**Hand-over note: palm-sized indoor quadcopter**

I visited a supplier of flying toys to a large toy manufacturer. They need a small four-rotor drone for living rooms, sold to users of 14 and over. It carries no camera or load. Volume is 300,000 a year.

The manufacturer reopens the price every year and expects about 3% off each time. Our aim is 6.50 US dollars ex works for the craft, without handset or charging lead. Colours change each season, and they won't pay for new tooling when they do.

What they asked for:
- It fits a tray pocket 80 x 80 mm and 24 mm deep, rotors in any position.
- Mass no more than 15 g.
- Ratings already on their data sheet: 3.7 V, 4 W average, 0.09 h (about 5.4 minutes) of flight per charge.
- Full-throttle lift at least 1.7 times its weight.
- It works with their existing 2.4 GHz handset at 8 m, and holds its height when the stick is released.
- It charges from their existing 5 V lead, which ends in a two-pin plug of 1.25 mm pitch, within 90 minutes and while switched off.
- A rotor caught in a curtain must not overheat anything.
- It survives falls of 1.5 m onto a hard floor. Damaged rotors are changed without tools, and the user can tell which goes where.
- The pilot can tell nose from tail at 3 m.
- Dry rooms, 10 to 30 °C.

Our side: we mould and assemble small electrical goods. The tooling budget covers moulds that open straight, with no side-moving cores. Final assembly is by hand, and the line has no time for adhesives that must cure.

# The design

**What flight and falls demand**

1. **Loads.** At the 15 g limit the craft weighs 0.015 x 9.81 = 0.147 N. Each rotor lifts 0.037 N in hover and 0.063 N at 1.7 times the weight. A 1.5 m fall brings 0.147 x 1.5 = 0.22 J. Flight loads are tiny, so falls and assembly forces shape the plastic.

**Four rotors in an 80 mm pocket**

2. **35 mm rotors on a 37.5 mm square.** They sweep 37.5 + 35 = 72.5 mm and pass each other with 2.5 mm between tips. Filling the pocket with the same gap would allow 38.7 mm rotors, and about a tenth less ideal hover power. I give that up for shorter arms, guards and packing room.

3. **Direct drive by coreless brushed motors, 6 x 12 mm.** Brushless motors would last longer, but four three-phase bridges need 24 power transistors. Brushed motors that turn one way need four. The price decides it. A reducer would add gears and a shaft at every corner, and the torque doesn't call for one:
   - Hover: about 26,000 rpm and 0.16 mN m, against 0.2 rated.
   - Full throttle: about 35,000 rpm and 0.29 mN m, against 0.5 peak. This is above the rating, so it is for bursts.
   - Thrust grows with speed squared: (35/26)² = 1.81 times the weight of a 14.7 g craft.
   - Two sintered bronze bushes guide each shaft.

4. **Motors held by the upper shell.** Thrust pushes each can up against a stop. In a lower socket, thrust would pull the can out. Three ribs, 0.09 mm tight on diameter, grip the can without adhesive. The lower shell's cup steadies its other end, and four slots let air reach it. At full throttle an arm carries 0.065 N x 12 mm = 0.8 N mm from rotor axis to front screw.

**A narrow body under the downwash**

5. **Cell below the board.** Side by side they would need a body over 30 mm wide, under the rotors. Stacked, they leave the body a waist of 19.4 mm. The pouch cell holds 3.7 V x 0.1 Ah = 0.37 Wh. A 3 mm foam pad, squeezed to 2.2 mm, holds it down and gives if it swells.

6. **The board is clamped, not the frame.** A board carrying the motors would save plastic, but every knock would reach its solder joints. Here four bosses pass through a 0.8 mm FR4 board. They end 0.2 mm clear of the lower shell, and the seam stands 0.12 mm open along the body, so the screws clamp the board itself.

**Two shells from straight-opening moulds**

7. **ABS, mostly 0.9 mm thick.** Polycarbonate is tougher but about 14% denser and dearer. The seam lies 11 to 11.8 mm above the floor. The cups' slots and the clips' windows open downward, so the mould halves form them without slides. The upper shell also carries the rotor guards, each half a ring 0.8 mm thick, 1.5 mm outside the blade tips. Two spokes hold it to the motor's cap, one on each side of the clip. There they pass over no other part of the shell, so the mould still opens straight.

8. **A clip at each motor, four screws near the body.** Screws at the motors too would add 1.2 million a year. Each clip's band springs out 0.3 mm over a tab. I estimate 5 N per clip, with strain near ABS's yield. That leaves no margin, even for a joint that closes once. The strain must be worked out and the clips tested; if they whiten, the tab must catch less or the band grow longer. Two ribs behind the band take knocks.

**Rotors the user can change**

9. **PA6, pressed on the shaft.** Nylon bends where a brittle blade would snap. The 0.82 mm bore guides a 0.8 mm shaft, and three flats 1.3 mm long grip its tip. At an estimated 15 N of grip, the joint holds 15 x 0.4 = 6 mN m, twelve times the motor's peak. An anvil under each motor backs up the shaft when a rotor is pressed on.

10. **Two moulds, any colour.** Clockwise and anticlockwise blades need one mould each. Both run green for the nose and black for the tail, so a seasonal colour costs only material. One pip or two, under blade and cup, shows which rotor belongs where.

**Current, charge and signal**

11. **A small switch and a measured supply.** The slide switch is rated at 50 mA, so it only controls a main transistor. Full throttle takes 4 x 0.6 = 2.4 A, within the cell's lasting 3 A. Four held rotors would take 4 x 1.5 = 6 A, the cell's burst limit. The processor therefore reads a shunt, limits the current and shuts down a jam. A separate watchdog on the board, fed through the slide switch, opens the main transistor if the processor hangs.

12. **Charger on board.** It supplies 0.1 A, one hour's worth for 100 mAh before the taper, and works with the switch off. It also keeps the cell off the exposed pins. Switch and socket share a tongue at the tail.

13. **Height and radio.** A barometer senses height, and a foam block shields it from draught and light. The aerial is an insulated wire a little short of a quarter wave, which is 300 / 2.44 / 4 = about 31 mm. It lies under the canopy.

14. **Leads.** Each motor's two leads rise in a hollow web beside its cup and pass through a fork in the arm. The fork keeps them in line while the shells close. Soldered ends save the mass and cost of plugs.

**Making**

- Shells: injection moulded. The flanks at the rim lean 1.5°, the cell box and guards 1°, the upper core's flanks 2.5° and the main shut-off faces 3° or more.
- Rotors: injection moulded in two tools.
- Board: etched, populated on both faces and routed.
- Foam: die cut with self-adhesive faces, so nothing cures.
- Bought: two motor types, cell, switch, charge socket and 1.2 x 4 mm thread-forming screws.

**Assembly and service**

1. Populate and test the board; solder all eleven leads on the bench.
2. Stick the foam block to the cell, the pad to the board and the cell to the pad.
3. Lay the upper shell on its back, in a nest that bears the motor caps and leaves the guards free, and press in the motors.
4. Lower the board over the bosses, with the leads in their forks.
5. Press on the lower shell until four clips snap; drive four screws.
6. Press on the rotors by their pips; calibrate and fly.

Rotors should pull off by hand. Anything deeper means removing the screws and springing the clips, which may whiten or crack. The cell is soldered in.

**Check against the brief**

- Pocket: met, 77.1 x 77.1 mm over the guards and 21.2 mm high. That leaves (80 - 77.1) / 2 = 1.45 mm on each side.
- Mass: 14.7 g estimated. Motors and cell take 8.2 g, the shells 4.5 g with 0.6 g of guards, the board with its parts and leads 1.1 g and the rest 0.9 g; shells and board are least certain. To be weighed.
- 3.7 V: met. 4 W and 0.09 h: to be tested on a new cell, missed on an aged one. 0.37 Wh / 4 W = 0.0925 h uses the whole charge, so the margin is only 3%, and an ageing cell will fall short. The cell must hold more than 100 mAh; discharging aged samples at 4 W must show how much more. It will need a bigger box and a higher charging current. Only 15 - 14.7 = 0.3 g is left for it, about 10 mAh at the present cell's 3 g per 100 mAh; anything more must be saved elsewhere, first in the shells. Weight counts too: the guards alone raise ideal hover power (14.7 / 14.1)^1.5 = 1.06 times, and at 15 g it is (15 / 14.1)^1.5 = 1.10 times that of a craft without them, so the 4 W may be missed.
- Lift: about 1.81 x 14.7 / 15 = 1.77 times the weight at the mass limit, 4% more than asked. The guards' spokes lie under about 2.4% of each rotor's disc, and their drag takes some of that margin. To be tested, also on a low cell; if it falls short, the blades or the motors' winding must change.
- Handset range and height hold: to be tested.
- Charging: plug pitch and switched-off charging met; 90 minutes to be tested. Plugs of one pitch don't all mate, so the manufacturer must tell us the plug's type and polarity. The socket's wear is open, since this type is made for wiring inside equipment and is rated for few matings, and every charge takes one. It must give way to a socket rated for the craft's charges; if none takes the existing plug, the lead has to be discussed with the manufacturer.
- Caught rotor: to be tested, also with the processor stopped. If its program hangs, a held motor would go on taking 1.5 A x 3.7 V, about 5.5 W, so the watchdog opens the main transistor after 0.2 s and keeps it open until the craft is switched off. By then the winding has taken 5.5 x 0.2 = 1.1 J, which warms its 0.14 g of copper by about 1.1 / (0.14 x 0.39) = 20 K.
- Falls: to be tested, clips and guards first, since a guard will often land first. Bare blades would save 0.6 g but meet fingers and furniture from the side, so each rotor has a guard round its outer side. Fingers still reach the blades from above and below, and neighbouring guards stand 9.5 mm apart. That needs a safety assessment. Mass, lift and average power must be measured with guards and larger cell, and the falls tried with both.
- Rotor change: the places are marked, but whether users can read pips 0.6 mm across is to be tested. So is changing without tools, since fingers must pull about 15 N on a 3 mm hub. If that is too much, the flats can grip less, as the torque leaves room.
- Nose and tail at 3 m: to be tested, also at eye height, where the black guards hide the blades' colours. For that view the front guards need a coloured mark on their outside.
- Motor temperature in a 30 °C room: to be tested. So are flight time and lift at 10 °C, where a cell gives less; the larger cell must be sized for that too.
- Colours without new tooling, moulds without slides, no curing: met.
- 6.50 dollars and the yearly 3%: not costed. Brushed motors, slide-free moulds, clips and shared rotor tools serve them; guards and watchdog add cost, and a larger cell will add more.

**Open points**

The model that follows doesn't have this yet, and it holds up the release:
- larger cell, its box and its higher charging current
- charge socket rated for frequent mating
- coloured mark on the front guards

design.py (build123d, millimetres) builds the pieces and their assembly, and ends with product, the parts list, where each made piece names the folder of its shop programs. Its other words: bodies: what moves as one, the first standing still; joins: how the copies of a body hold; joints: a tree, each at 0 in the pose drawn; holds_by: the pair that keeps a setting, or hand, or load; stops: copies that meet at the end of a range; cables: drawn only; order: each copy with the way it comes from, and how far; show: about six seconds of the product at work; yearly: how many are made in a year; spec: the ratings, loads, sizes and flows of such a product; drives: what moves each axis; balances: it walks, flies, swims or balances. Part 1 of 2:

FILE: design.py
"""Palm-sized indoor quadcopter: two moulded shells round one board, one cell and four coreless motors."""
import functools
import math

from build123d import *

# The nose points to -Y. Both shells are drawn in place; the other pieces stand on their own origin.

# ---- Rotor square
ROTOR_PITCH = 37.5
POD = ROTOR_PITCH / 2
BLADE_ANGLE = 42
ARM_ANGLE = {-1: 45, 1: 35}  # from X, in front and behind: each pod faces along its arm
CORNERS = {"front left": (-1, -1), "front right": (1, -1), "rear right": (1, 1), "rear left": (-1, 1)}

# ---- Both shells
WALL = 0.9  # 0.5 to 0.8 round the motors, in the clips and at the ears of the board
DRAFT = 1.5
CORE_DRAFT = 2.5  # inside the upper shell
SHUT_DRAFT = 3  # where the halves of a mould shut on each other
SLOPE, CORE_SLOPE, SHUT_SLOPE = (math.tan(math.radians(angle)) for angle in (DRAFT, CORE_DRAFT, SHUT_DRAFT))
SEAM_Z = 11
SEAM = [(-14.2, SEAM_Z), (-14, 11.6), (-6, 11.8), (6, 11.8), (10, SEAM_Z)]  # y, z: it steps up on the front arms
SEAM_GAP, SEAM_SHUT_R = 0.12, 7  # the seam shuts only round the pods, so that the screws clamp a board of any thickness in its tolerance
SHELL_TOP, LIP_Z, UNDERSIDE_Z = 20, 10.6, 9.2
# Right half of the rim, nose to tail: x, y at the seam; height at which the edge starts to round over;
# x, y, z where that rounding runs out; how far the underside's chamfer runs in.
RIM = [
    (0, -13.3, 12.8, 0, -9, 17.8, 2.4),
    (1.3, -13.1, 12.8, 1.3, -8.7, 17.7, 2.3),
    (4.5, -12.1, 12.8, 4.5, -7.4, 16.9, 1.8),
    (7.85, -11.2, 12.7, 7.9, -6.4, 15.4, 0.8),
    (10.7, -14.1, 12.7, 11, -11, 14.9, 0.7),
    (13.5, -16.7, 12.6, 14, -15.3, 14.3, 0.6),
    (16.6, -19.7, 12.6, 17.2, -19, 13.7, 0.6),
    (19.5, -16.4, 12.4, 19, -17.1, 13.5, 0.6),
    (16.6, -13.5, 12.6, 15.9, -14.3, 14.1, 0.6),
    (13.9, -9.8, 12.8, 12.7, -10.3, 14.8, 0.6),
    (11.6, -5.7, 13.1, 10.2, -6.1, 15.3, 0.7),
    (10.1, -1.5, 13.6, 8.6, -1.7, 15.7, 0.9),
    (9.7, 3.5, 14.1, 8.3, 3.5, 16, 1.1),
    (9.8, 8, 14.3, 8.7, 8.2, 16.1, 1.1),
    (10.3, 10.2, 14.4, 9.5, 10.7, 15.9, 0.8),
    (11.7, 11.5, 14.3, 11.1, 12.2, 15.5, 0.7),
    (15, 13.6, 13.5, 14.7, 14.2, 14.7, 0.6),
    (19.7, 16.3, 12.4, 19.4, 16.9, 13.5, 0.6),
    (17.7, 20, 12.2, 18, 19.3, 13.4, 0.6),
    (11.4, 17.3, 13.2, 11.9, 16, 14.9, 0.6),
    (5.4, 15.1, 14.2, 5.2, 13.8, 15.9, 0.6),
    (3.7, 15.9, 15.2, 3.3, 14.9, 17.4, 0.6),
    (2, 16.2, 17.1, 1.9, 15.5, 18.2, 0.6),
    (0, 16.3, 17.5, 0, 15.6, 18.3, 0.6),
]
RIM_CORNERS = (3, 6, 7, 17, 18, 20)

# ---- Upper shell
# Sections of the top: y; ridge height; half-width and drop of the canopy's crown; half-width of its foot; deck height.
CANOPY = [
    (-21, 13.4, 4.3, 0.4, 7.2, 14.4),
    (-18, 13.6, 4.3, 0.4, 7.2, 14.7),
    (-15, 14.1, 4.3, 0.4, 7.2, 14.9),
    (-12, 14.9, 4.3, 0.4, 7.2, 15.1),
    (-9, 16, 4.3, 0.4, 7.3, 15.3),
    (-6, 16.9, 4.3, 0.4, 7.6, 15.5),
    (-3, 17.6, 4.3, 0.4, 7.8, 15.7),
    (0, 18.1, 4.3, 0.4, 7.9, 15.8),
    (3, 18.4, 4.3, 0.4, 7.7, 16),
    (6, 18.5, 3.8, 0.4, 7.1, 16.1),
    (9, 18.4, 2.6, 0.2, 6, 16.1),
    (12, 18.2, 2.3, 0.2, 5, 15.8),
    (15, 18, 2.1, 0.2, 4.3, 15.3),
    (18, 17.8, 2, 0.2, 4, 14.7),
    (21, 17.6, 2, 0.2, 3.8, 14.1),
]
DECK_RADIUS, DECK_HALF = 110, 22
# The canopy's edge, x and y, runs on from each front arm to the tail; outside it the rear deck lies a step lower.
COWL = [(11.9, -5.5), (9.7, -1.6), (8.4, 1.4), (6.9, 5.6), (5.4, 10), (4.1, 14.5), (3.6, 18)]
COWL_STEP, COWL_LEAN, COWL_Z, REAR_DECK_RADIUS = 0.5, 0.3, 15.3, 140
COLLAR_R, SHOULDER_Z, SHOULDER_RISE = 4.25, 13.2, 0.5
CAP_TOP, CAP_EDGE, CAP_HOLE_R = 16.8, 0.3, 2.1
CAP_R, CAP_BASE_R = 3.6, 3.7
SOCKET_R, SOCKET_Z, SOCKET_MOUTH_R = 3.07, 11.7, 3.3
GRIP_RIBS, GRIP_RIB_R, GRIP_TIGHT, GRIP_RAMP = 3, 0.3, 0.09, 0.5  # ribs that grip the motor's can
FORK_AT, FORK_T, FORK_SLOT, FORK_MOUTH = 5, 0.7, 0.85, 1.7  # a fork in each arm holds the motor's leads in line with the web
PORT_TOP, PORT_TOP_W, PORT_BACK, TAIL_STIFFENER = 14.2, 7.2, 17.4, 0.4  # the opening for the switch and the board's tongue
LEAD_NOTCH = (14.4, 13.4)
LEAD_NOTCH_W, LEAD_NOTCH_H = 0.5, 0.6

# ---- Rotor guards on the upper shell, from the rotor's axis: half a ring on two spokes, which pass the clip on both sides
GUARD_R, GUARD_T, GUARD_Z, GUARD_TOP = 19, 0.8, 18.3, 20.8
GUARD_SPOKE_W, GUARD_SPOKE_ANGLE, GUARD_FOOT_Z = 1, 80, 11.3

# ---- Screw bosses: x, y and the direction of the arm there
BOSSES = [(10.7, -10, -52), (9.5, 13.4, 35)]
BOSS_D, BOSS_END, PILOT_D, PILOT_TOP = 2.4, 10.9, 0.9, 14.2
RIB, RIB_SPAN, PILLAR_D, BOSS_PLAY, BOSS_CLEAR = 0.8, 6, 4.3, 0.1, 0.2  # the boss ends clear of the pillar's floor
WELL_BORE, WELL_END, SCREW_SEAT, SCREW_CLEAR = 2.5, 8.2, 9.7, 1.35
WELL_D, WELL_TIE = 4.2, 1.8
SCREW_D, SCREW_L, SCREW_HEAD_D, SCREW_HEAD_H = 1.2, 4, 2.3, 1

# ---- Lower shell
CUP_Z, CUP_BORE_R, CUP_FLOOR = 1.4, 3.05, 2.2
SEAT_IN, SEAT_W, SEAT_PLAY, ANVIL_D = 2.1, 1.4, 0.1, 1.4  # three seats keep the motor off its leads; the anvil backs up its shaft
CUP_R_LOW, CUP_R_HIGH = 3.8, 3.95
SLOT_ANGLE, SLOT_IN = 44, 2.7
SLOT_LAND_W = 2.65  # behind each slot the bore opens by the shut-off's draft
FOOT_D, FOOT_EDGE = 2.7, 0.9
WEB_W, WEB_LOW, WEB_HIGH, WEB_WALL = 2.9, 5.1, 7.2, 0.83
FUNNEL_Z, FUNNEL_W = 8.6, 2.3  # the mouth of the web's channel
BELLY_W, BELLY_FRONT, BELLY_REAR, BELLY_Z, BELLY_R, BELLY_EDGE = 18.2, -9.8, 12, 1.2, 1.6, 1.2
RECESS_X, RECESS_W, RECESS_TOP, RECESS_DEPTH = 3.65, 3.9, 7.4, 0.6
CELL_RIB_PITCH, CELL_RIB_TOP, CELL_PLAY, CELL_LEAD_IN = 9, 7.4, 0.3, 0.7
PLUG_PORT_W, PLUG_FLARE_W, PLUG_FLARE_L = 4.7, 7.4, 2  # the opening for the charging plug
LAMPS = [(9.6, -6.7), (5.9, 13)]
LAMP_HOLE = 1.2

# ---- Pod clip and its tab, from the motor's axis
CLIP_TIP, CLIP_CORNER, CLIP_HALF, CLIP_TOP = 7.15, 4.4, 4.8, 15.7
CLIP_WALL = 0.78  # as slim as ABS fills, so that band and rails spring
POST_BACK, STEP_BACK, STEP_Z, POST_Z, CLIP_EDGE = 3.7, 2.9, 12.7, 10, 0.2
STEP_ROOT = 1  # rounder where rail and post meet, so that ABS doesn't crack there
WINDOW_W, WINDOW_Z, WINDOW_R, WINDOW_BACK = 5.4, 13.3, 0.5, 4.7
RAIL_ROOT, RAIL_FREE_Z = 1.1, 10.1  # from here outward and upward the rails stand free of the collar
BAND_IN = CLIP_TIP - CLIP_WALL
BAND_CENTRE = (CLIP_TIP ** 2 - CLIP_CORNER ** 2 - CLIP_HALF ** 2) / (2 * (CLIP_TIP - CLIP_CORNER))
CATCH = 0.3  # the tab ends within the window, not beyond the band, which springs no further in ABS
CATCH_PLAY, CATCH_ANGLE = 0.25, 35  # under the band the tab's top falls toward its nose, since the band sinks as it springs out
TAB_TIP, TAB_TOP = BAND_IN + CATCH, WINDOW_Z - 0.05
TAB_WIDTH, TAB_NOSE_W, TAB_T, TAB_LIP_Z, TAB_LEAD_ANGLE = 4.8, 2.6, 0.9, 11.3, 35
TAB_STOP_H, TAB_STOP_PITCH, TAB_STOP_PLAY = 0.45, 3, 0.1  # two ribs behind the band take knocks on the clip
TAB_NOSE = (TAB_TIP - 0.17, TAB_NOSE_W / 2)
TAB_CORNER = (TAB_NOSE[0] - (TAB_WIDTH - TAB_NOSE_W) / 2 * math.tan(math.radians(ARM_ANGLE[1])), TAB_WIDTH / 2)

# ---- Hand marks: one pip for anticlockwise (A) and two for clockwise (B), under each blade and under each cup
PIP_D, PIP_H, PIP_PITCH, PIP_ON_BLADE, PIP_ON_CUP = 0.6, 0.2, 1.1, 4.5, 2.4

# ---- Propeller
HUB_L, HUB_EDGE, HUB_EYE, HUB_TOP = 4.6, 0.3, 0.8, 21.2
HUB_D = 3
HUB_BORE, HUB_LEAD, HUB_STOP_D, HUB_STOP_T = 0.82, 0.15, 0.45, 0.45  # the bore guides the shaft and a shoulder stops it
HUB_GRIP, HUB_GRIP_L = 0.72, 1.3  # three short flats grip its tip
# Blade sections: radius, half-width, leading and trailing edge below the hub's top, thickness.
BLADE = [(0.6, 1.1, 0.6, 2.05, 0.7), (4.2, 1.9, 0.6, 2.2, 0.7), (8.5, 2.25, 0.62, 1.95, 0.65), (13, 2.1, 0.7, 1.65, 0.6), (17.45, 1.3, 0.75, 1.25, 0.5)]
BLADE_ROOT = [(0.8, 1.05, 0.67, 2.02, 1.6), (1.7, 1.25, 0.68, 2.06, 0.95), (2.6, 1.4, 0.7, 2.08, 0.6)]  # the blend into the hub
BLADE_EDGE, CAMBER = 0.25, 0.035

# ---- Coreless motor 0612, from the underside of its end cap
MOTOR_D, CAN_L, END_CAP_RIM, MOTOR_Z, SHAFT_D, SHAFT_OUT = 6, 12, 0.4, 2.9, 0.8, 5
MOTOR_L = CAN_L + END_CAP_RIM
MOTOR_TOP = MOTOR_Z + MOTOR_L
HUB_STOP = HUB_TOP - MOTOR_TOP - SHAFT_OUT
CAN_WALL, CAN_NOSE, TUBE_R, TUBE_Z = 0.22, 0.5, 1.05, 3.3
BUSH_R, BUSH_L, MAGNET_R, MAGNET_L = 0.8, 1.2, 2.1, 8.2
WINDING_R, WINDING_WALL, WINDING_Z, WINDING_L = 2.62, 0.37, 2.3, 9.2
END_CAP_H, END_CAP_FLOOR, COMMUTATOR_R, SPIDER_T = 2, 0.6, 0.7, 0.6

# ---- Board and what it carries
BOARD_Z, BOARD_T, BOARD_INSET, BOARD_PLAY, BOARD_CORNER, BOARD_HOLE = 11.8, 0.8, 1.35, 0.25, 0.5, 2.55
BOARD_EAR_R = 2.1  # room for tracks round each boss
BOARD_TIP = {-1: 8.3, 1: 7.1}  # from the motor's axis, in front and behind
TONGUE_W, TONGUE_END = 8.8, 15.6  # it carries switch and socket out to the tail's face
MOTOR_PAD_IN, MOTOR_PAD_ASIDE, LEAD_PITCH = 0.9, {-1: 0.15, 1: 0.7}, 1.05
CELL_PAD, AERIAL_PAD = (4.2, 10.2), (0, -11.05)
SOCKET_W, SOCKET_L, SOCKET_H, SOCKET_MOUTH_Y = 4.25, 4.2, 3.4, 15.8  # Molex PicoBlade 53261, 2 pins at 1.25
SOCKET_PIN_PITCH, SOCKET_TABS_W = 1.25, 7.65
SWITCH_W, SWITCH_L, SWITCH_H, SWITCH_Y, SWITCH_TRAVEL = 6.7, 2.6, 1.4, 13.85, 1.5  # slide switch of the MSK-12C02 pattern
KNOB_W, KNOB_H, KNOB_L, SLIDER_W = 1.3, 0.8, 2.5, 3.4  # the longest of its stock knobs
PEG_D, PEG_L, PEG_PITCH, PEG_HOLE = 0.75, 0.5, 3, 0.85

# ---- Cell and foam
CELL_W, CELL_L, CELL_H, CELL_EDGE, CELL_FRONT = 15, 17, 7.5, 1, -7.85  # size 751517
CELL_Z = BELLY_Z + WALL
CELL_BODY_L, CELL_SEAL_T = 16, 0.4
TAPE_LAP, TAPE_T, TAB_END_L, TAB_END_H = 3, 0.15, 2.5, 4  # 18.5 long with its protection circuit
FOAM_PAD_T, FOAM_BLOCK_T, FOAM_CORNER = 3, 1.6, 0.5
FOAM_PAD, FOAM_PAD_AT = (10, 14), (1.4, 0.2)
FOAM_BLOCK, FOAM_BLOCK_AT, BAROMETER_AT = (4, 5), (-5.8, -4.4), (-6.6, -4.4)

# ---- Leads
MOTOR_LEAD_D, CELL_LEAD_D, AERIAL_D = 0.4, 0.9, 0.5
LEAD_BEND, LEAD_STANDOFF, LEAD_EXIT = 1.8, 0.95, 1.3  # a motor's leads pass the anvil and round its end cap
CELL_LEAD_EXIT = 6

UP = (Align.CENTER, Align.CENTER, Align.MIN)
DOWN = (Align.CENTER, Align.CENTER, Align.MAX)
PODS = {name: Location((sx * POD, sy * POD), sy * (90 - sx * (90 - ARM_ANGLE[sy]))) for name, (sx, sy) in CORNERS.items()}  # +X points outward
PIPS = {name: 1 if sx * sy > 0 else 2 for name, (sx, sy) in CORNERS.items()}
GUARDS = [Location((sx * POD, sy * POD), sy * (90 - 45 * sx)) for sx, sy in CORNERS.values()]  # +X points outward along the diagonal
BOSS_PLACES = [Location((side * x, y), side * turn) for x, y, turn in BOSSES for side in (-1, 1)]
LAMP_PLACES = [(side * x, y) for x, y in LAMPS for side in (-1, 1)]


def both_sides(half):
    """A row of points from the centre line round to the centre line, closed by its mirror image."""
    return [*half, *(Vector(-p.X, p.Y, p.Z) for p in half[-2:0:-1])]


def inward():
    """For each station of the rim, the step that moves it 1 mm inward."""
    ring = both_sides([Vector(*row[:2]) for row in RIM])
    normals = [Vector(0, 0, 1).cross(b - a).normalized() for a, b in zip(ring, ring[1:] + ring[:1])]
    return [(normals[k - 1] + normals[k]) / (1 + normals[k - 1].dot(normals[k])) for k in range(len(RIM))]


def rim_wire(half):
    """The closed outline through one point for each station of the rim, smooth from corner to corner."""
    ring, plan = both_sides(half), both_sides([Vector(*row[:2]) for row in RIM])
    count = len(ring)
    corners = [*RIM_CORNERS, *(count - k for k in RIM_CORNERS[::-1]), count + RIM_CORNERS[0]]
    edges = []
    for first, last in zip(corners, corners[1:]):
        run = [0.0]
        for k in range(first, last):
            run.append(run[-1] + (plan[(k + 1) % count] - plan[k % count]).length)
        edges.append(Edge.make_spline([ring[k % count] for k in range(first, last + 1)], parameters=run))
    return Wire(edges)


def upper_sides(wall=0.0):
    """The upper shell's flanks with their rounded edge, brow and notches; with wall, the room within them."""
    columns = []
    for (x, y, shoulder, *run_out, _), step in zip(RIM, inward()):
        seam = Vector(x, y, SEAM_Z) + step * wall
        at = lambda z: seam + (step * (CORE_SLOPE if wall else SLOPE) + Vector(0, 0, 1)) * (z - SEAM_Z)
        low, top = at(shoulder - 0.2 * wall), Vector(*run_out) + step * 0.6 * wall - Vector(0, 0, 0.85 * wall)
        middle = low + Vector(0.27 * (top.X - low.X), 0.27 * (top.Y - low.Y), 0.55 * (top.Z - low.Z))
        columns.append([at(LIP_Z - wall), low, middle, top, Vector(top.X, top.Y, SHELL_TOP)])
    return Solid.make_loft([rim_wire(level) for level in zip(*columns)], ruled=True)


def canopy_section(y, ridge, crown, drop, foot, deck, wall):
    """Crown, flanks and deck across the craft at y."""
    def height(x):
        share = min(max((foot - x) / (foot - crown), 0), 1)
        share = share * share * (3 - 2 * share)
        return share * (ridge - drop * (x / crown) ** 1.8) + (1 - share) * (deck - x * x / (2 * DECK_RADIUS))

    half = []
    for x in (0, crown * 0.4, crown * 0.75, *(crown + (foot - crown) * k / 4 for k in range(5)), foot + 1, foot + 3, 16, DECK_HALF):
        normal = Vector(height(abs(x - 0.5)) - height(x + 0.5), 0, 1).normalized()
        half.append(Vector(x, y, height(x)) - normal * wall)
    points = [*(Vector(-p.X, p.Y, p.Z) for p in half[:0:-1]), *half]
    steps = (0, 6, 11, 13, 14, 15, 16, 17, 18, 19, 20.3)
    base = [points[-1], Vector(DECK_HALF, y, UNDERSIDE_Z), Vector(-DECK_HALF, y, UNDERSIDE_Z), points[0]]
    top = Edge.make_spline(points, parameters=[*steps, steps[-1] + 1.6, *(2 * (steps[-1] + 1.6) - s for s in steps[::-1])])
    return Wire([top, *(Edge.make_line(a, b) for a, b in zip(base, base[1:]))])


def deck_section(y, deck, wall):
    """What lies above the rear deck at y."""
    crest = deck - COWL_STEP - wall
    left, right = ((side * DECK_HALF, y, crest - DECK_HALF ** 2 / (2 * REAR_DECK_RADIUS)) for side in (-1, 1))
    corners = [right, (DECK_HALF, y, SHELL_TOP), (-DECK_HALF, y, SHELL_TOP), left]
    return Wire([Edge.make_three_point_arc(left, (0, y, crest), right), *(Edge.make_line(a, b) for a, b in zip(corners, corners[1:]))])


def cowl_plan(z, wall):
    """Canopy and front arms, seen from above."""
    right = [Vector(x - wall - COWL_LEAN * (z - COWL_Z), y - wall / 2, z) for x, y in COWL]
    left = [Vector(-p.X, p.Y, z) for p in right]
    reach = DECK_HALF + 1
    tail = [right[-1], Vector(right[-1].X, reach, z), Vector(left[-1].X, reach, z), left[-1]]
    nose = [left[0], Vector(-reach, left[0].Y, z), Vector(-reach, -reach, z), Vector(reach, -reach, z), Vector(reach, left[0].Y, z), right[0]]
    return Wire([Edge.make_spline(right), Edge.make_spline(left), *(Edge.make_line(a, b) for run in (tail, nose) for a, b in zip(run, run[1:]))])


def upper_body(wall=0.0):
    """Flanks and top, less the step down to the rear deck; with wall, the room within them."""
    over_deck = Solid.make_loft([deck_section(y, deck, wall) for y, *_, deck in CANOPY if y > COWL[0][1] - 4])
    cowl = Solid.make_loft([cowl_plan(z, wall) for z in (SEAM_Z, SHELL_TOP + 0.5)], ruled=True)
    return (upper_sides(wall) & Solid.make_loft([canopy_section(*row, wall) for row in CANOPY])) - (over_deck - cowl)


def lower_body(wall=0.0):
    """The lower shell's arms and lip, chamfered underneath; with wall, the room within them."""
    columns = []
    for (x, y, *_, run), step in zip(RIM, inward()):
        at = lambda z, more=0: Vector(x, y, z) + step * (wall + more + (SEAM_Z - z) * SLOPE)
        columns.append([at(UNDERSIDE_Z + wall, run - 0.35 * wall), at(LIP_Z + 0.35 * wall), at(SHOULDER_Z + wall)])
    return Solid.make_loft([rim_wire(level) for level in zip(*columns)], ruled=True)


def past_seam(side, reach=40):
    """All that lies above (1) or below (-1) the seam."""
    with BuildPart() as region:
        with BuildSketch(Plane.YZ):
            with BuildLine():
                Polyline((-reach, SEAM_Z), *SEAM, (reach, SEAM_Z), (reach, side * reach), (-reach, side * reach), close=True)
            make_face()
        extrude(amount=reach, both=True)
    return region.part


def turned(*points):
    """A body of revolution about Z from its half section, as (radius, z)."""
    with BuildPart() as body:
        with BuildSketch(Plane.XZ):
            with BuildLine():
                Polyline(*points, close=True)
            make_face()
        revolve(axis=Axis.Z)
    return body.part


def drafted(width, x0, x1, z0, z1, narrower):
    """A block from x0 to x1 whose width shrinks by narrower from z0 to z1."""
    with BuildPart() as block:
        with BuildSketch(Plane.YZ.offset(x0)):
            with BuildLine():
                Polyline((-width / 2, z0), (width / 2, z0), ((width - narrower) / 2, z1), ((narrower - width) / 2, z1), close=True)
            make_face()
        extrude(amount=x1 - x0)
    return block.part


def motor_cap():
    """The stepped cap over a motor, with the tab that the lower shell's clip snaps over."""
    with BuildPart() as cap:
        add(turned((0, LIP_Z - 0.2), (COLLAR_R, LIP_Z - 0.2), (COLLAR_R, SEAM_Z), (COLLAR_R - 0.05, SHOULDER_Z),
                   (CAP_BASE_R, SHOULDER_Z + SHOULDER_RISE), (CAP_R, CAP_TOP), (0, CAP_TOP)))
        fillet(cap.edges().filter_by(GeomType.CIRCLE).sort_by(Axis.Z)[-1], CAP_EDGE)
        # the tab catches in the middle of the band; its corners fall back
        with BuildSketch(Plane.XY.offset(TAB_TOP)):
            with BuildLine():
                nose = ThreePointArc((TAB_NOSE[0], -TAB_NOSE[1]), (TAB_TIP, 0), TAB_NOSE)
                Polyline(nose @ 1, TAB_CORNER, (CUP_BORE_R, TAB_CORNER[1]), (CUP_BORE_R, -TAB_CORNER[1]), (TAB_CORNER[0], -TAB_CORNER[1]), nose @ 0)
            make_face()
        extrude(amount=LIP_Z - TAB_TOP, dir=(0, 0, 1), taper=-1)
        add(tab_bevel(), mode=Mode.SUBTRACT)
        add(tab_stops())
    return cap.part


def tab_bevel():
    """The room over the tab's nose, through which the band springs back; it runs with the band's inside."""
    near, far = ((x, WINDOW_Z - CATCH_PLAY - (x - BAND_IN) * math.tan(math.radians(CATCH_ANGLE))) for x in (BAND_IN - 2 * CATCH, CLIP_TIP))
    with BuildPart() as bevel:
        with BuildSketch(Plane.XZ):
            Polygon(near, far, (far[0], near[1]), align=None)
        revolve(axis=Axis((BAND_CENTRE, 0, 0), (0, 0, 1)))
        Box(CLIP_TIP, WINDOW_W, CAP_TOP, align=(Align.MIN, Align.CENTER, Align.MIN), mode=Mode.INTERSECT)
    return bevel.part


def tab_stops():
    """Two ribs on the tab, whose ends run with the inside of the clip's band."""
    radius, low, high = BAND_IN - TAB_STOP_PLAY - BAND_CENTRE, TAB_TOP - 0.2, TAB_TOP + TAB_STOP_H
    with BuildPart() as stops:
        with GridLocations(0, TAB_STOP_PITCH, 1, 2):
            add(drafted(RIB, CUP_BORE_R, CLIP_TIP, low, CAP_TOP, 0.3))
        with Locations((BAND_CENTRE, 0)):
            add(turned((0, low), (radius, low), (radius - 0.02, high), (0, high - 0.3)), mode=Mode.INTERSECT)
    return stops.part


def under_tab():
    """The room under the tab: it cores the tab out behind its lip, and forms the lead-in that the band rides up."""
    under, start, rise = TAB_TOP - TAB_T, BAND_IN - 0.2, 0.9
    end = start + rise * math.tan(math.radians(TAB_LEAD_ANGLE))
    with BuildPart() as room:
        add(turned((COLLAR_R + 0.05, SEAM_Z - 0.2), (COLLAR_R + 0.3, under), (start - 0.8, under), (start - 0.5, TAB_LIP_Z), (start, TAB_LIP_Z), (end, TAB_LIP_Z + rise), (end + 0.1, SEAM_Z - 0.2)))
        add(drafted(TAB_WIDTH + 0.8, 0, CLIP_TIP + 1, SEAM_Z - 0.2, TAB_TOP, 0.4), mode=Mode.INTERSECT)
    return room.part


def lead_fork():
    """A wall across the arm, with a flared slot for the motor's two leads."""
    foot = SEAM_Z + 0.15
    with BuildPart() as fork:
        with BuildSketch(Plane.XY.offset(CAP_TOP)):
            with Locations((-FORK_AT - FORK_T / 2, 0)):
                Rectangle(FORK_T + 0.12, RIB_SPAN)
        extrude(amount=foot - CAP_TOP, taper=1)
        add(drafted(FORK_SLOT + 0.05, -FORK_AT - 2 * FORK_T, FORK_T - FORK_AT, foot, CAP_TOP, 0.12), mode=Mode.SUBTRACT)
        add(drafted(FORK_MOUTH, -FORK_AT - 2 * FORK_T, FORK_T - FORK_AT, foot, foot + 1, FORK_MOUTH - 0.5), mode=Mode.SUBTRACT)
    return fork.part


def switch_port():
    """The notch in the tail: the board's tongue lies in it, and a fingertip reaches the knob."""
    front, width = SWITCH_Y - SWITCH_L / 2 - BOARD_PLAY, TONGUE_W + 2 * BOARD_PLAY
    with BuildPart() as port:
        for z, across in ((LIP_Z, width + 0.3), (BOARD_Z + BOARD_T + 0.2, width), (PORT_TOP, PORT_TOP_W)):
            with BuildSketch(Plane.XY.offset(z)):
                with Locations((0, (front + PORT_BACK) / 2)):
                    Rectangle(across, PORT_BACK - front + 2 * SHUT_SLOPE * (PORT_TOP - z))
        loft(ruled=True)
    return port.part


def seam_gap():
    """The open line of the seam along the body."""
    with BuildPart() as gap:
        Box(2 * POD, 2 * POD, 2 * CAP_TOP)
        with Locations(*PODS.values()):
            Cylinder(SEAM_SHUT_R, 2 * CAP_TOP, mode=Mode.SUBTRACT)
        with Locations((0, 0, SEAM_GAP)):
            add(past_seam(-1), mode=Mode.INTERSECT)
    return gap.part


@functools.cache
def upper_skin():
    """The outside of the upper shell, as one solid."""
    with BuildPart() as skin:
        add(upper_body())
        for pod in PODS.values():
            add(pod * motor_cap())
    return skin.part


def motor_socket():
    """A motor's socket with its lead-in, ribs and stop, and the opening for the hub."""
    with BuildPart() as socket:
        add(turned((0, UNDERSIDE_Z), (SOCKET_MOUTH_R + 0.04, UNDERSIDE_Z), (SOCKET_MOUTH_R, SOCKET_Z - 0.6), (SOCKET_R + 0.03, SOCKET_Z), (SOCKET_R, MOTOR_TOP),
                   (CAP_HOLE_R + 0.05, MOTOR_TOP), (CAP_HOLE_R, CAP_TOP), (0, CAP_TOP)))
        with PolarLocations((MOTOR_D - GRIP_TIGHT) / 2 + GRIP_RIB_R, GRIP_RIBS):
            add(turned((0, SOCKET_Z), (GRIP_RIB_R / 3, SOCKET_Z), (GRIP_RIB_R, SOCKET_Z + GRIP_RAMP), (GRIP_RIB_R, CAP_TOP), (0, CAP_TOP)), mode=Mode.SUBTRACT)
    return socket.part


@functools.cache
def upper_room():
    """All that is hollow in and under the upper shell."""
    with BuildPart() as room:
        add(upper_body(WALL))
        # recesses for the board's ears
        with Locations(*BOSS_PLACES), Locations((0, 0, BOARD_Z + BOARD_T)):
            Cylinder(BOARD_EAR_R + BOARD_PLAY, BOARD_Z - UNDERSIDE_Z, align=DOWN)
        with Locations(*PODS.values()):
            with Locations((0, 0, SOCKET_Z - 0.2)):
                Cone(CAP_R - 0.1, CAP_R, CAP_TOP - SOCKET_Z, align=UP, mode=Mode.SUBTRACT)
            add(motor_socket())
            add(under_tab())
            add(lead_fork(), mode=Mode.SUBTRACT)
        # the tail's wall is stiffened over the switch
        with Locations((0, RIM[-1][1] - WALL - TAIL_STIFFENER, PORT_TOP - 0.1)):
            Box(PORT_TOP_W + 0.4, 2 * WALL, SHELL_TOP - PORT_TOP, rotation=(DRAFT, 0, 0), align=(Align.CENTER, Align.MIN, Align.MIN), mode=Mode.SUBTRACT)
        # notches in the tail and in the rear arms' seam
        add(switch_port())
        with Locations(*(Location((side * LEAD_NOTCH[0], LEAD_NOTCH[1], SEAM_Z), side * 30) for side in (-1, 1))):
            Box(LEAD_NOTCH_W, 3 * WALL, 2 * LEAD_NOTCH_H)
        add(past_seam(-1))
        add(seam_gap())
        # bosses through the board, each with a cross rib that the board lies against
        with Locations(*BOSS_PLACES):
            add(turned((0, BOSS_END), (BOSS_D / 2 - 0.15, BOSS_END), (BOSS_D / 2, BOSS_END + 0.2), (BOSS_D / 2, BOARD_Z + BOARD_T), (BOSS_D / 2 + 0.06, CAP_TOP), (0, CAP_TOP)), mode=Mode.SUBTRACT)
            add(turned((0, BOSS_END), (PILOT_D / 2 + 0.1, BOSS_END), (PILOT_D / 2, BOSS_END + 0.2), (PILOT_D / 2, PILOT_TOP), (0, PILOT_TOP)))
            for turn in (90, -90):
                add(Rot(0, 0, turn) * drafted(RIB, BOSS_D / 2 - 0.3, RIB_SPAN / 2, BOARD_Z + BOARD_T, CAP_TOP, -0.12), mode=Mode.SUBTRACT)
    return room.part


def guard_spoke():
    """A spoke from a motor's cap out to the guard's ring; its root thickens the collar, so that the mould's lower half draws free."""
    root, end = CAP_R - 0.2, GUARD_R + GUARD_T / 2
    with BuildPart() as spoke:
        with BuildSketch(Plane.XZ):
            Polygon((root, GUARD_FOOT_Z), (COLLAR_R + 0.05, GUARD_FOOT_Z), (COLLAR_R + 0.25, SHOULDER_Z), (CLIP_TIP, CLIP_TOP),
                    (end, GUARD_Z - 0.2), (end, GUARD_Z + 0.7), (root, CAP_TOP - 0.4), align=None)
        extrude(amount=GUARD_SPOKE_W, both=True)
        add(drafted(GUARD_SPOKE_W, 0, end + 1, SEAM_Z, HUB_TOP, 0.36), mode=Mode.INTERSECT)
    return spoke.part


def rotor_guard():
    """Half a ring round the outer side of a rotor, with its two spokes."""
    with BuildPart() as guard:
        add(turned((GUARD_R, GUARD_Z), (GUARD_R + GUARD_T, GUARD_Z), (GUARD_R + GUARD_T - 0.05, GUARD_TOP), (GUARD_R + 0.05, GUARD_TOP)))
        Box(GUARD_R + 2, 2 * GUARD_R + 4, 2 * GUARD_TOP, align=(Align.MIN, Align.CENTER, Align.MIN), mode=Mode.INTERSECT)
        for turn in (-GUARD_SPOKE_ANGLE, GUARD_SPOKE_ANGLE):
            add(Rot(0, 0, turn) * guard_spoke())
    return guard.part


def make_upper_shell():
    with BuildPart() as shell:
        add(upper_skin())
        add(upper_room(), mode=Mode.SUBTRACT)
        with Locations(*GUARDS):
            add(rotor_guard())
    return shell.part


def web(wall=0.0):
    """The tapered web under an arm, in which the motor's leads rise; with wall, their channel."""
    with BuildPart() as fin:
        for z, reach, width in ((CUP_Z + 0.1 + wall, WEB_LOW, WEB_W - 0.2), (UNDERSIDE_Z - 2.5 + wall / 2, WEB_LOW + 0.8, WEB_W), (UNDERSIDE_Z + 0.3 + 1.2 * wall, WEB_HIGH + 0.1, WEB_W + 0.1)):
            with BuildSketch(Plane.XY.offset(z)):
                with Locations((-(reach + 0.6) / 2, 0)):
                    SlotOverall(reach - 0.6 - 2 * wall, width - 2 * wall)
        loft()
        fillet(fin.edges().group_by(Axis.Z)[0], 0.4 if wall else 0.9)
    return fin.part


def cup_slot():
    """A slot with radial sides that opens downward; it notches the cup's floor."""
    with BuildPart() as slot:
        for z, extra in ((CUP_Z - 1, 0.1), (UNDERSIDE_Z - 0.1, -0.05)):
            near, far = ((x, x * math.tan(math.radians(SLOT_ANGLE / 2)) + extra) for x in (SLOT_IN, COLLAR_R + 1))
            with BuildSketch(Plane.XY.offset(z)):
                Polygon((near[0], -near[1]), (far[0], -far[1]), far, near, align=None)
        loft(ruled=True)
    return slot.part


def motor_cup():
    """A motor's cup with its collar, four slots and foot."""
    with BuildPart() as cup:
        add(turned((0, CUP_Z), (CUP_R_LOW, CUP_Z), (CUP_R_HIGH, UNDERSIDE_Z - 0.1), (COLLAR_R - 0.05, UNDERSIDE_Z - 0.1), (COLLAR_R, SEAM_Z), (COLLAR_R, SHOULDER_Z - 0.5), (0, SHOULDER_Z - 0.5)))
        fillet(cup.edges().filter_by(GeomType.CIRCLE).sort_by(Axis.Z)[0], 0.35)
        with PolarLocations(0, 4, 45):
            add(cup_slot(), mode=Mode.SUBTRACT)
        add(turned((0, 0), (FOOT_D / 2 - 0.03, 0), (FOOT_D / 2 + 0.03, CUP_FLOOR), (0, CUP_FLOOR)))
        fillet(cup.edges().filter_by(GeomType.CIRCLE).sort_by(Axis.Z)[0], FOOT_EDGE)
    return cup.part


def clip_plan(z, inset):
    with BuildSketch(Plane.XY.offset(z)) as plan:
        with BuildLine():
            corner = CLIP_CORNER - 0.25 * inset
            band = ThreePointArc((corner, inset - CLIP_HALF), (CLIP_TIP - inset, 0), (corner, CLIP_HALF - inset))
            Polyline(band @ 1, (0.3 - inset, COLLAR_R - 0.06 - inset), (0.3 - inset, inset + 0.06 - COLLAR_R), band @ 0)
        make_face()
    return plan.sketch


def clip_window():
    """The window under the band, with round corners above and flared ones below."""
    low, half, lean = UNDERSIDE_Z, WINDOW_W / 2, 1.3 * SHUT_SLOPE
    knee = (half + lean * (WINDOW_Z - POST_Z - 0.3), POST_Z + 0.3)
    right = [(knee[0] + 0.5, low), (knee[0] + 0.45, POST_Z - 0.15), knee, (half, WINDOW_Z)]
    with BuildPart() as window:
        with BuildSketch(Plane.YZ) as front:
            Polygon(*right, *((-y, z) for y, z in right[::-1]), align=None)
            fillet(front.vertices().filter_by_position(Axis.Y, POST_Z, CLIP_TOP), WINDOW_R)
        extrude(amount=CLIP_TIP + 1)
        with BuildSketch(Plane.XZ):
            run = lean * (CLIP_TOP - low)
            Polygon((WINDOW_BACK - run / 2, low), (CLIP_TIP + 0.5, low), (CLIP_TIP + 0.5 - run, CLIP_TOP), (WINDOW_BACK + run / 2, CLIP_TOP), align=None)
        extrude(amount=CLIP_HALF, both=True, mode=Mode.INTERSECT)
    return window.part


@functools.cache
def clip():
    """Two rails from the collar, two stepped posts and the curved band that snaps over the tab. Band and rails share the bending."""
    with BuildPart() as frame:
        loft([clip_plan(UNDERSIDE_Z, 0.04), clip_plan(SEAM_Z, 0), clip_plan(CLIP_TOP, 0.05)], ruled=True)
        loft([clip_plan(UNDERSIDE_Z - 0.5, CLIP_WALL + 0.01), clip_plan(RAIL_FREE_Z, CLIP_WALL + 0.03), clip_plan(CLIP_TOP + 0.5, CLIP_WALL - 0.03)], ruled=True, mode=Mode.SUBTRACT)
        with BuildSketch(Plane.XZ) as side:
            with BuildLine():
                Polyline((-1, SEAM_Z), (STEP_BACK, SEAM_Z), (STEP_BACK + 0.05, STEP_Z), (POST_BACK, STEP_Z), (POST_BACK + 0.1, CAP_TOP), (-1, CAP_TOP), close=True)
            make_face()
            fillet(side.vertices().group_by(Axis.Y)[0].sort_by(Axis.X)[-1], STEP_ROOT)
            with BuildLine():
                Polyline((1, UNDERSIDE_Z), (CLIP_CORNER + 0.3, POST_Z), (CLIP_TIP + 1, POST_Z), (CLIP_TIP + 1, UNDERSIDE_Z - 1), (1, UNDERSIDE_Z - 1), close=True)
            make_face()
        extrude(amount=CLIP_TIP, both=True, mode=Mode.SUBTRACT)
        fillet(frame.edges().group_by(Axis.Z)[-1], CLIP_EDGE)
        add(clip_window(), mode=Mode.SUBTRACT)
    return frame.part


def rail_relief():
    """The room within a clip: it lowers the collar beside both rails, and leaves it standing behind the window."""
    top = SEAM_Z + 0.5
    with BuildPart() as relief:
        loft([clip_plan(RAIL_FREE_Z, CLIP_WALL / 2), clip_plan(top, CLIP_WALL / 2)], ruled=True)
        with BuildSketch(Plane.XZ):
            Polygon((-1, UNDERSIDE_Z), (RAIL_ROOT + 0.1, UNDERSIDE_Z), (RAIL_ROOT - 0.1, SHOULDER_Z), (-1, SHOULDER_Z), align=None)
        extrude(amount=CLIP_TIP, both=True, mode=Mode.SUBTRACT)
        stand = turned((0, UNDERSIDE_Z), (COLLAR_R - 0.06, UNDERSIDE_Z), (COLLAR_R - 0.16, SHOULDER_Z), (0, SHOULDER_Z))
        add(stand & drafted(TAB_WIDTH - 0.6, 0, CLIP_TIP, UNDERSIDE_Z, SHOULDER_Z, 0.3), mode=Mode.SUBTRACT)
    return relief.part


def cup_room():
    """A cup's bore with its lead-in and its lands behind the slots, the funnelled channel for the leads, the seats and the anvil."""
    land, slot_top = CUP_BORE_R + 0.03, UNDERSIDE_Z - 0.1
    land_top = land + SHUT_SLOPE * (slot_top - CUP_FLOOR)
    with BuildPart() as room:
        add(turned((0, CUP_FLOOR), (CUP_BORE_R, CUP_FLOOR), (CUP_BORE_R + 0.08, UNDERSIDE_Z + 0.6), (SOCKET_MOUTH_R + 0.05, SEAM_Z - 0.4), (SOCKET_MOUTH_R + 0.1, SHOULDER_Z), (0, SHOULDER_Z)))
        cone = turned((0, CUP_FLOOR), (land, CUP_FLOOR), (land_top, slot_top), (land_top + 0.05, SHOULDER_Z), (0, SHOULDER_Z))
        with PolarLocations(0, 4, 45):
            add(cone & drafted(SLOT_LAND_W, SEAT_IN, COLLAR_R, CUP_FLOOR, SHOULDER_Z, -0.2))
        add(web(WEB_WALL))
        with BuildSketch(Plane.XY.offset(FUNNEL_Z)):
            with Locations((-CUP_R_LOW, 0)):
                Rectangle(WEB_W, WEB_W - 2 * WEB_WALL - 0.2)
        with BuildSketch(Plane.XY.offset(SEAM_Z + 0.2)):
            with Locations((-WEB_LOW + 0.6, 0)):
                Rectangle(WEB_LOW, FUNNEL_W)
        loft()
        for turn in (-90, 0, 90):
            add(Rot(0, 0, turn) * drafted(SEAT_W, SEAT_IN, CUP_R_LOW, CUP_FLOOR, MOTOR_Z - SEAT_PLAY, 0.05), mode=Mode.SUBTRACT)
        with Locations((0, 0, CUP_FLOOR)):
            Cone(ANVIL_D / 2, ANVIL_D / 2 - 0.05, MOTOR_Z - SEAT_PLAY - CUP_FLOOR, align=UP, mode=Mode.SUBTRACT)
        add(rail_relief())
    return room.part


def plug_port():
    """The opening round the charge socket; it flares, so that fingers reach the plug."""
    right = [(PLUG_PORT_W / 2, BELLY_REAR - 2), (PLUG_PORT_W / 2, SOCKET_MOUTH_Y - PLUG_FLARE_L - 0.5), (PLUG_FLARE_W / 2, SOCKET_MOUTH_Y - 0.5), (PLUG_FLARE_W / 2, PORT_BACK)]
    floor = BOARD_Z - SOCKET_H - 0.3
    with BuildPart() as port:
        with BuildSketch(Plane.XY.offset(floor)):
            Polygon(*right, *((-x, y) for x, y in right[::-1]), align=None)
        extrude(amount=SHOULDER_Z - floor, taper=-SHUT_DRAFT)
    return port.part


def cell_lead_ins():
    """Ramps on the two front pads and on the rear wall, which steer the cell into its box."""
    front, rear, rise = BELLY_FRONT + WALL + RECESS_DEPTH + 0.1, BELLY_REAR - WALL - 0.1, 2 * CELL_LEAD_IN
    pad_top, wall_top = RECESS_TOP + 2 * WALL, UNDERSIDE_Z + WALL + 0.3
    with BuildPart() as ramps:
        with BuildSketch(Plane.YZ):
            Polygon((front, pad_top - rise), (front, LIP_Z), (front - CELL_LEAD_IN + 0.05, LIP_Z), (front - CELL_LEAD_IN + 0.08, pad_top), align=None)
            Polygon((rear, wall_top - rise), (rear + CELL_LEAD_IN, wall_top), (rear, wall_top), align=None)
        extrude(amount=CELL_W / 2, both=True)
        add(Rot(0, 0, 90) * drafted(CELL_W - 0.6, BELLY_FRONT, BELLY_REAR, RECESS_TOP, LIP_Z, -0.2), mode=Mode.INTERSECT)
    return ramps.part


def pip(height):
    """A hand mark that hangs under z = 0."""
    return turned((0, 0), (PIP_D / 2 + 0.1, 0), (PIP_D / 2, -height), (0, -height))


def belly(wall=0.0):
    """The cell box; with wall, its inside."""
    with BuildPart() as box:
        with BuildSketch(Plane.XY.offset(LIP_Z + wall / 2)):
            with Locations((0, (BELLY_FRONT + BELLY_REAR) / 2)):
                RectangleRounded(BELLY_W - 2 * wall, BELLY_REAR - BELLY_FRONT - 2 * wall, BELLY_R - wall)
        extrude(amount=BELLY_Z + wall / 2 - LIP_Z, taper=1)
        fillet(box.edges().group_by(Axis.Z)[0], BELLY_EDGE - wall)
    return box.part


def recesses(wall=0.0):
    """The two recesses in the front of the cell box; with wall, the pads that they form inside, which stop the cell."""
    with BuildPart() as pair:
        with Locations(*(Location((side * RECESS_X, 0), -90) for side in (-1, 1))):
            add(drafted(RECESS_W + 0.1 + 2 * wall, -BELLY_FRONT - 3 * BELLY_EDGE, 1 - BELLY_FRONT, BELLY_Z - 1, RECESS_TOP + 2 * wall, 0.2))
        with Locations((0, RECESS_DEPTH, 0)):
            add(belly(wall), mode=Mode.SUBTRACT)
    return pair.part


@functools.cache
def lower_skin():
    """The outside of the lower shell without its clips, as one solid."""
    with BuildPart() as skin:
        add(belly())
        add(recesses(), mode=Mode.SUBTRACT)
        add(lower_body())
        with Locations(*PODS.values()):
            add(motor_cup())
            add(web())
        for name, pod in PODS.items():
            with Locations(pod * Pos(PIP_ON_CUP, 0, CUP_Z + PIP_H)), GridLocations(0, PIP_PITCH, 1, PIPS[name]):
                add(pip(2 * PIP_H))
        for boss in BOSS_PLACES:
            x, y, _ = boss.position
            way = Vector(math.copysign(BELLY_W / 2 - BELLY_R, x) - x, (BELLY_REAR - BELLY_R if y > 0 else BELLY_FRONT + BELLY_R) - y)
            add(Location((x, y), math.degrees(math.atan2(way.Y, way.X))) * drafted(WELL_TIE, 0, way.length, WELL_END + 0.2, LIP_Z, -0.1))
        with Locations(*BOSS_PLACES):
            add(turned((0, WELL_END), (WELL_D / 2 - 0.05, WELL_END), (WELL_D / 2, LIP_Z), (0, LIP_Z)))
            add(turned((0, WELL_END - 1), (WELL_BORE / 2 + 0.05, WELL_END - 1), (WELL_BORE / 2, SCREW_SEAT), (0, SCREW_SEAT)), mode=Mode.SUBTRACT)
    return skin.part

@functools.cache
def lower_room():
    """All that is hollow in and over the lower shell."""
    with BuildPart() as room:
        add(belly(WALL))
        add(recesses(WALL), mode=Mode.SUBTRACT)
        # ribs that centre the cell
        with GridLocations(0, CELL_RIB_PITCH, 1, 2):
            for turn in (0, 180):
                add(Rot(0, 0, turn) * cell_rib(), mode=Mode.SUBTRACT)
        add(lower_body(WALL))
        add(cell_lead_ins())
        with Locations(*PODS.values()):
            add(cup_room())
        # opening for the charge socket and windows under the lamps
        add(plug_port())
        with Locations(*((x, y, UNDERSIDE_Z - 0.3) for x, y in LAMP_PLACES)):
            Cone(LAMP_HOLE / 2 - 2 * WALL * SHUT_SLOPE, LAMP_HOLE / 2, 2 * WALL, align=UP)
        add(past_seam(1))
        # pillars that take the bosses and carry the board
        with Locations(*BOSS_PLACES):
            add(turned((0, WELL_END), (PILLAR_D / 2 + 0.06, WELL_END), (PILLAR_D / 2, BOARD_Z), (0, BOARD_Z)), mode=Mode.SUBTRACT)
            add(turned((0, SCREW_SEAT - 0.3), (SCREW_CLEAR / 2, SCREW_SEAT - 0.3), (SCREW_CLEAR / 2, BOSS_END - BOSS_CLEAR), (BOSS_D / 2 + BOSS_PLAY, BOSS_END - BOSS_CLEAR),
                       (BOSS_D / 2 + BOSS_PLAY + 0.03, BOARD_Z), (0, BOARD_Z)))
    return room.part


def cell_rib():
    with BuildPart() as rib:
        with BuildSketch(Plane.XZ):
            with BuildLine():
                Polyline((CELL_W / 2 + CELL_PLAY - 0.02, BELLY_Z), (CELL_W / 2 + CELL_PLAY + 0.08, CELL_RIB_TOP), (BELLY_W / 2, UNDERSIDE_Z), (BELLY_W / 2, BELLY_Z), close=True)
            make_face()
        extrude(amount=RIB, both=True)
        add(drafted(RIB + 0.15, 0, BELLY_W, BELLY_Z, UNDERSIDE_Z, 0.2), mode=Mode.INTERSECT)
    return rib.part


def make_lower_shell():
    with BuildPart() as shell:
        add(lower_skin())
        add(lower_room(), mode=Mode.SUBTRACT)
        with Locations(*PODS.values()):
            add(clip())
    return shell.part


def camber_line(half, lead, trail, lift=0.0, bulge=0.0):
    """Trailing edge, middle and leading edge of a blade section, as (y, z)."""
    return (-half, lift - trail), (0, 2 * half * CAMBER + bulge - (lead + trail) / 2), (half, lift - lead)


def blade(sections):
    with BuildPart() as wing:
        for radius, half, lead, trail, thickness in sections:
            with BuildSketch(Plane.YZ.offset(radius)):
                with BuildLine():
                    back, face = (ThreePointArc(*camber_line(half, lead, trail, side * BLADE_EDGE / 2, side * thickness / 2)) for side in (1, -1))
                    Line(back @ 0, face @ 0)
                    Line(back @ 1, face @ 1)
                make_face()
        loft()
    return wing.part


def two_blades(pips):
    """An anticlockwise propeller with so many pips under each blade."""
    _, half, lead, trail, thickness = BLADE[1]
    middle = camber_line(half, lead, trail)[1][1]
    with BuildPart() as propeller:
        Cylinder(HUB_D / 2, HUB_L, align=DOWN)
        fillet(propeller.edges().filter_by(GeomType.CIRCLE).sort_by(Axis.Z)[-1], HUB_EDGE)
        with PolarLocations(0, 2):
            add(blade(BLADE))
            add(blade(BLADE_ROOT))
            with Locations(*((PIP_ON_BLADE + k * PIP_PITCH, 0, middle) for k in range(pips))):
                add(pip(thickness / 2 + PIP_H))
        add(hub_bore(), mode=Mode.SUBTRACT)
    return propeller.part


def make_propeller_a():
    """Turns anticlockwise, seen from above."""
    with BuildPart() as propeller:
        add(two_blades(1))
    return propeller.part


def hub_flat():
    """A flat in the bore, with a ramp that the shaft rides up."""
    start = -HUB_STOP - HUB_GRIP_L
    with BuildPart() as flat:
        with BuildSketch(Plane.XZ):
            Polygon((HUB_GRIP / 2, start), (HUB_BORE, start - 3 * (HUB_BORE - HUB_GRIP / 2)), (HUB_BORE, 0), (HUB_GRIP / 2, 0), align=None)
        extrude(amount=HUB_BORE / 2, both=True)
    return flat.part


def hub_bore():
    """From below: lead-in, the round bore, its three flats, the shoulder for the shaft's tip, and the eye."""
    with BuildPart() as bore:
        add(turned((0, -HUB_L), (HUB_BORE / 2 + HUB_LEAD, -HUB_L), (HUB_BORE / 2, 2 * HUB_LEAD - HUB_L), (HUB_BORE / 2, -HUB_STOP), (0, -HUB_STOP)))
        with PolarLocations(0, 3, 60):
            add(hub_flat(), mode=Mode.SUBTRACT)
        add(turned((0, -HUB_STOP), (HUB_STOP_D / 2, -HUB_STOP), (HUB_STOP_D / 2, HUB_STOP_T - HUB_STOP), (HUB_EYE / 2 - 0.02, HUB_STOP_T - HUB_STOP), (HUB_EYE / 2, 0), (0, 0)))
    return bore.part


def make_propeller_b():
    """Turns clockwise, seen from above."""
    with BuildPart() as propeller:
        add(mirror(two_blades(2), Plane.XZ, mode=Mode.PRIVATE))
    return propeller.part


def make_motor_can():
    """Drawn steel can with the central tube that carries magnet and bushes."""
    inner, roof = MOTOR_D / 2 - CAN_WALL, MOTOR_L - CAN_WALL
    with BuildPart() as can:
        add(turned((inner, END_CAP_RIM), (MOTOR_D / 2, END_CAP_RIM), (MOTOR_D / 2, MOTOR_L), (TUBE_R, MOTOR_L), (TUBE_R, MOTOR_L + CAN_NOSE), (BUSH_R, MOTOR_L + CAN_NOSE),
                   (BUSH_R, TUBE_Z), (TUBE_R, TUBE_Z), (TUBE_R, roof), (inner, roof)))
        fillet(can.edges().filter_by(GeomType.CIRCLE).group_by(SortBy.RADIUS)[-1].sort_by(Axis.Z)[-1], 0.25)
    return can.part


def sleeve(inner, outer, length):
    with BuildPart() as tube:
        Cylinder(outer, length, align=UP)
        Cylinder(inner, length, align=UP, mode=Mode.SUBTRACT)
    return tube.part


def make_motor_magnet():
    return sleeve(TUBE_R, MAGNET_R, MAGNET_L)


def make_motor_bush():
    return sleeve(SHAFT_D / 2 + 0.02, BUSH_R, BUSH_L)


def make_motor_winding():
    return sleeve(WINDING_R - WINDING_WALL, WINDING_R, WINDING_L)


def make_motor_shaft():
    """The shaft with its commutator and the disc that carries the winding."""
    tip, disc, start = MOTOR_L + SHAFT_OUT, WINDING_R - WINDING_WALL, END_CAP_FLOOR + 0.04
    with BuildPart() as shaft:
        add(turned((0, start), (SHAFT_D / 2, start), (SHAFT_D / 2, start + 0.3), (COMMUTATOR_R, start + 0.3), (COMMUTATOR_R, WINDING_Z), (disc, WINDING_Z),
                   (disc, WINDING_Z + SPIDER_T), (BUSH_R - 0.1, WINDING_Z + SPIDER_T), (BUSH_R - 0.1, TUBE_Z - 0.06), (SHAFT_D / 2, TUBE_Z - 0.06), (SHAFT_D / 2, tip - 0.15), (SHAFT_D / 2 - 0.12, tip), (0, tip)))
    return shaft.part


def make_motor_end_cap():
    """It closes the can and holds the two brushes against the commutator."""
    inner = MOTOR_D / 2 - CAN_WALL
    with BuildPart() as cap:
        add(turned((0, 0), (MOTOR_D / 2 - 0.03, 0), (MOTOR_D / 2 - 0.03, END_CAP_RIM), (inner, END_CAP_RIM), (inner, END_CAP_H), (MAGNET_R, END_CAP_H), (MAGNET_R, END_CAP_FLOOR), (0, END_CAP_FLOOR)))
        with Locations((0, 0, END_CAP_H - 0.5)):
            with PolarLocations(COMMUTATOR_R + 0.07, 2):
                with Locations((0, -0.4)):
                    Box(0.1, MAGNET_R + 0.4, 0.5, align=(Align.CENTER, Align.MIN, Align.CENTER))
    return cap.part


def make_flight_board():
    with BuildPart() as board:
        with BuildSketch() as plan:
            # the outline follows the rim, swells round each boss, runs out to the tail and ends short of each pod
            add(Face(rim_wire([Vector(*row[:2]) + step * BOARD_INSET for row, step in zip(RIM, inward())])))
            with Locations(*BOSS_PLACES):
                Circle(BOARD_EAR_R)
            Rectangle(TONGUE_W, TONGUE_END, align=(Align.CENTER, Align.MIN))
            for name, (_, sy) in CORNERS.items():
                with Locations(PODS[name]):
                    Rectangle(2 * BOARD_TIP[sy], 2 * CLIP_HALF, mode=Mode.SUBTRACT)
            fillet(plan.vertices(), BOARD_CORNER)
            with Locations(*BOSS_PLACES):
                Circle(BOARD_HOLE / 2, mode=Mode.SUBTRACT)
            with Locations((0, SWITCH_Y)), GridLocations(PEG_PITCH, 0, 2, 1):
                Circle(PEG_HOLE / 2, mode=Mode.SUBTRACT)
        extrude(amount=BOARD_T)
    return board.part


def make_switch_body():
    """The knob stands out toward +Y."""
    with BuildPart() as body:
        Box(SWITCH_W, SWITCH_L, SWITCH_H, align=UP)
        with Locations((0, 0, SWITCH_H / 2)):
            Box(SLIDER_W + SWITCH_TRAVEL, SWITCH_L / 2 + 0.1, KNOB_H + 0.1, mode=Mode.SUBTRACT)
            with Locations((0, SWITCH_L / 2)):
                Box(KNOB_W + SWITCH_TRAVEL + 0.2, SWITCH_L, KNOB_H + 0.1, mode=Mode.SUBTRACT)
        # two pegs, three terminals and four solder tabs
        with GridLocations(PEG_PITCH, 0, 2, 1):
            Cylinder(PEG_D / 2, PEG_L, align=DOWN)
        with Locations(*((k * SWITCH_TRAVEL / 2, -SWITCH_L / 2) for k in (-3, -1, 3))):
            Box(0.4, 1.8, 0.15, align=UP)
        with GridLocations(SWITCH_W, SWITCH_L - 0.6, 2, 2):
            Box(1, 0.5, 0.15, align=UP)
    return body.part


def make_switch_slider():
    with BuildPart() as slider:
        Box(SLIDER_W, SWITCH_L / 2, KNOB_H)
        Box(KNOB_W, SWITCH_L / 2 + KNOB_L, KNOB_H, align=(Align.CENTER, Align.MIN, Align.CENTER))
        chamfer(slider.edges().filter_by(Axis.Z).group_by(Axis.Y)[-1], 0.2)
    return slider.part


def make_charge_socket():
    """It hangs under z = 0, with its mouth at y = 0."""
    hang = (Align.CENTER, Align.MAX, Align.MAX)
    with BuildPart() as socket:
        Box(SOCKET_W, SOCKET_L, SOCKET_H, align=hang)
        with Locations((0, -0.6)):
            Box(SOCKET_TABS_W, 2.2, 0.25, align=hang)
        with Locations((0, 0, -0.5)):
            Box(SOCKET_W - 1, SOCKET_L - 1, SOCKET_H - 1, align=hang, mode=Mode.SUBTRACT)
        with GridLocations(SOCKET_PIN_PITCH, 0, 2, 1):
            with Locations((0, -0.9, -1.5)):
                Box(0.32, SOCKET_L - 1, 0.6, align=hang)
            with Locations((0, -SOCKET_L)):
                Box(0.32, 1, 0.25, align=hang)
    return socket.part


def make_cell():
    """The pouch, from its front end; the tape lies round its sealed rear end."""
    lying = (Align.CENTER, Align.MIN, Align.MIN)
    with BuildPart() as cell:
        Box(CELL_W, CELL_BODY_L - TAPE_LAP, CELL_H, align=lying)
        fillet(cell.edges().filter_by(Axis.Y), CELL_EDGE)
        fillet(cell.faces().sort_by(Axis.Y)[0].edges(), CELL_EDGE / 2)
        with BuildSketch(Plane.XZ.offset(TAPE_LAP - CELL_BODY_L)):
            with Locations((0, CELL_H / 2)):
                RectangleRounded(CELL_W - 2 * TAPE_T, CELL_H - 2 * TAPE_T, CELL_EDGE - TAPE_T)
        extrude(amount=TAPE_T - TAPE_LAP)
        with Locations((0, 0, CELL_EDGE)):
            Box(CELL_W - 2 * CELL_EDGE, CELL_L, CELL_SEAL_T, align=lying)
    return cell.part


def make_cell_tape():
    """Polyimide tape over the cell's tabs and its protection circuit."""
    lying = (Align.CENTER, Align.MIN, Align.MIN)
    with BuildPart() as tape:
        with Locations((0, CELL_BODY_L - TAPE_LAP)):
            Box(CELL_W, TAPE_LAP + TAB_END_L, CELL_H, align=lying)
        fillet(tape.edges().filter_by(Axis.Y), CELL_EDGE)
        with Locations((0, CELL_BODY_L, TAB_END_H)):
            Box(CELL_W, TAB_END_L, CELL_H, align=lying, mode=Mode.SUBTRACT)
        add(make_cell(), mode=Mode.SUBTRACT)
    return tape.part


def foam(width, length, thickness):
    with BuildPart() as pad:
        with BuildSketch():
            RectangleRounded(width, length, FOAM_CORNER)
        extrude(amount=thickness)
    return pad.part


def make_foam_pad():
    """It holds the cell to the board, presses it onto the floor of its box and gives as it swells; only flat parts lie under it."""
    return foam(*FOAM_PAD, FOAM_PAD_T)


def make_foam_block():
    """Open-cell foam against the barometer's port; it sticks to the cell, so that no adhesive closes the port."""
    return foam(*FOAM_BLOCK, FOAM_BLOCK_T)


def make_screw():
    """Pan-head thread-forming screw with a cross recess."""
    with BuildPart() as screw:
        add(turned((0, -SCREW_L), (0.1, -SCREW_L), (SCREW_D / 2, 0.8 * SCREW_D - SCREW_L), (SCREW_D / 2, 0), (SCREW_HEAD_D / 2, 0), (SCREW_HEAD_D / 2, 0.55 * SCREW_HEAD_H), (SCREW_HEAD_D / 3, SCREW_HEAD_H), (0, SCREW_HEAD_H)))
        with Locations((0, 0, SCREW_HEAD_H)):
            with PolarLocations(0, 2, angular_range=180):
                Box(SCREW_D, 0.3, 0.6 * SCREW_HEAD_H, align=DOWN, mode=Mode.SUBTRACT)
    return screw.part
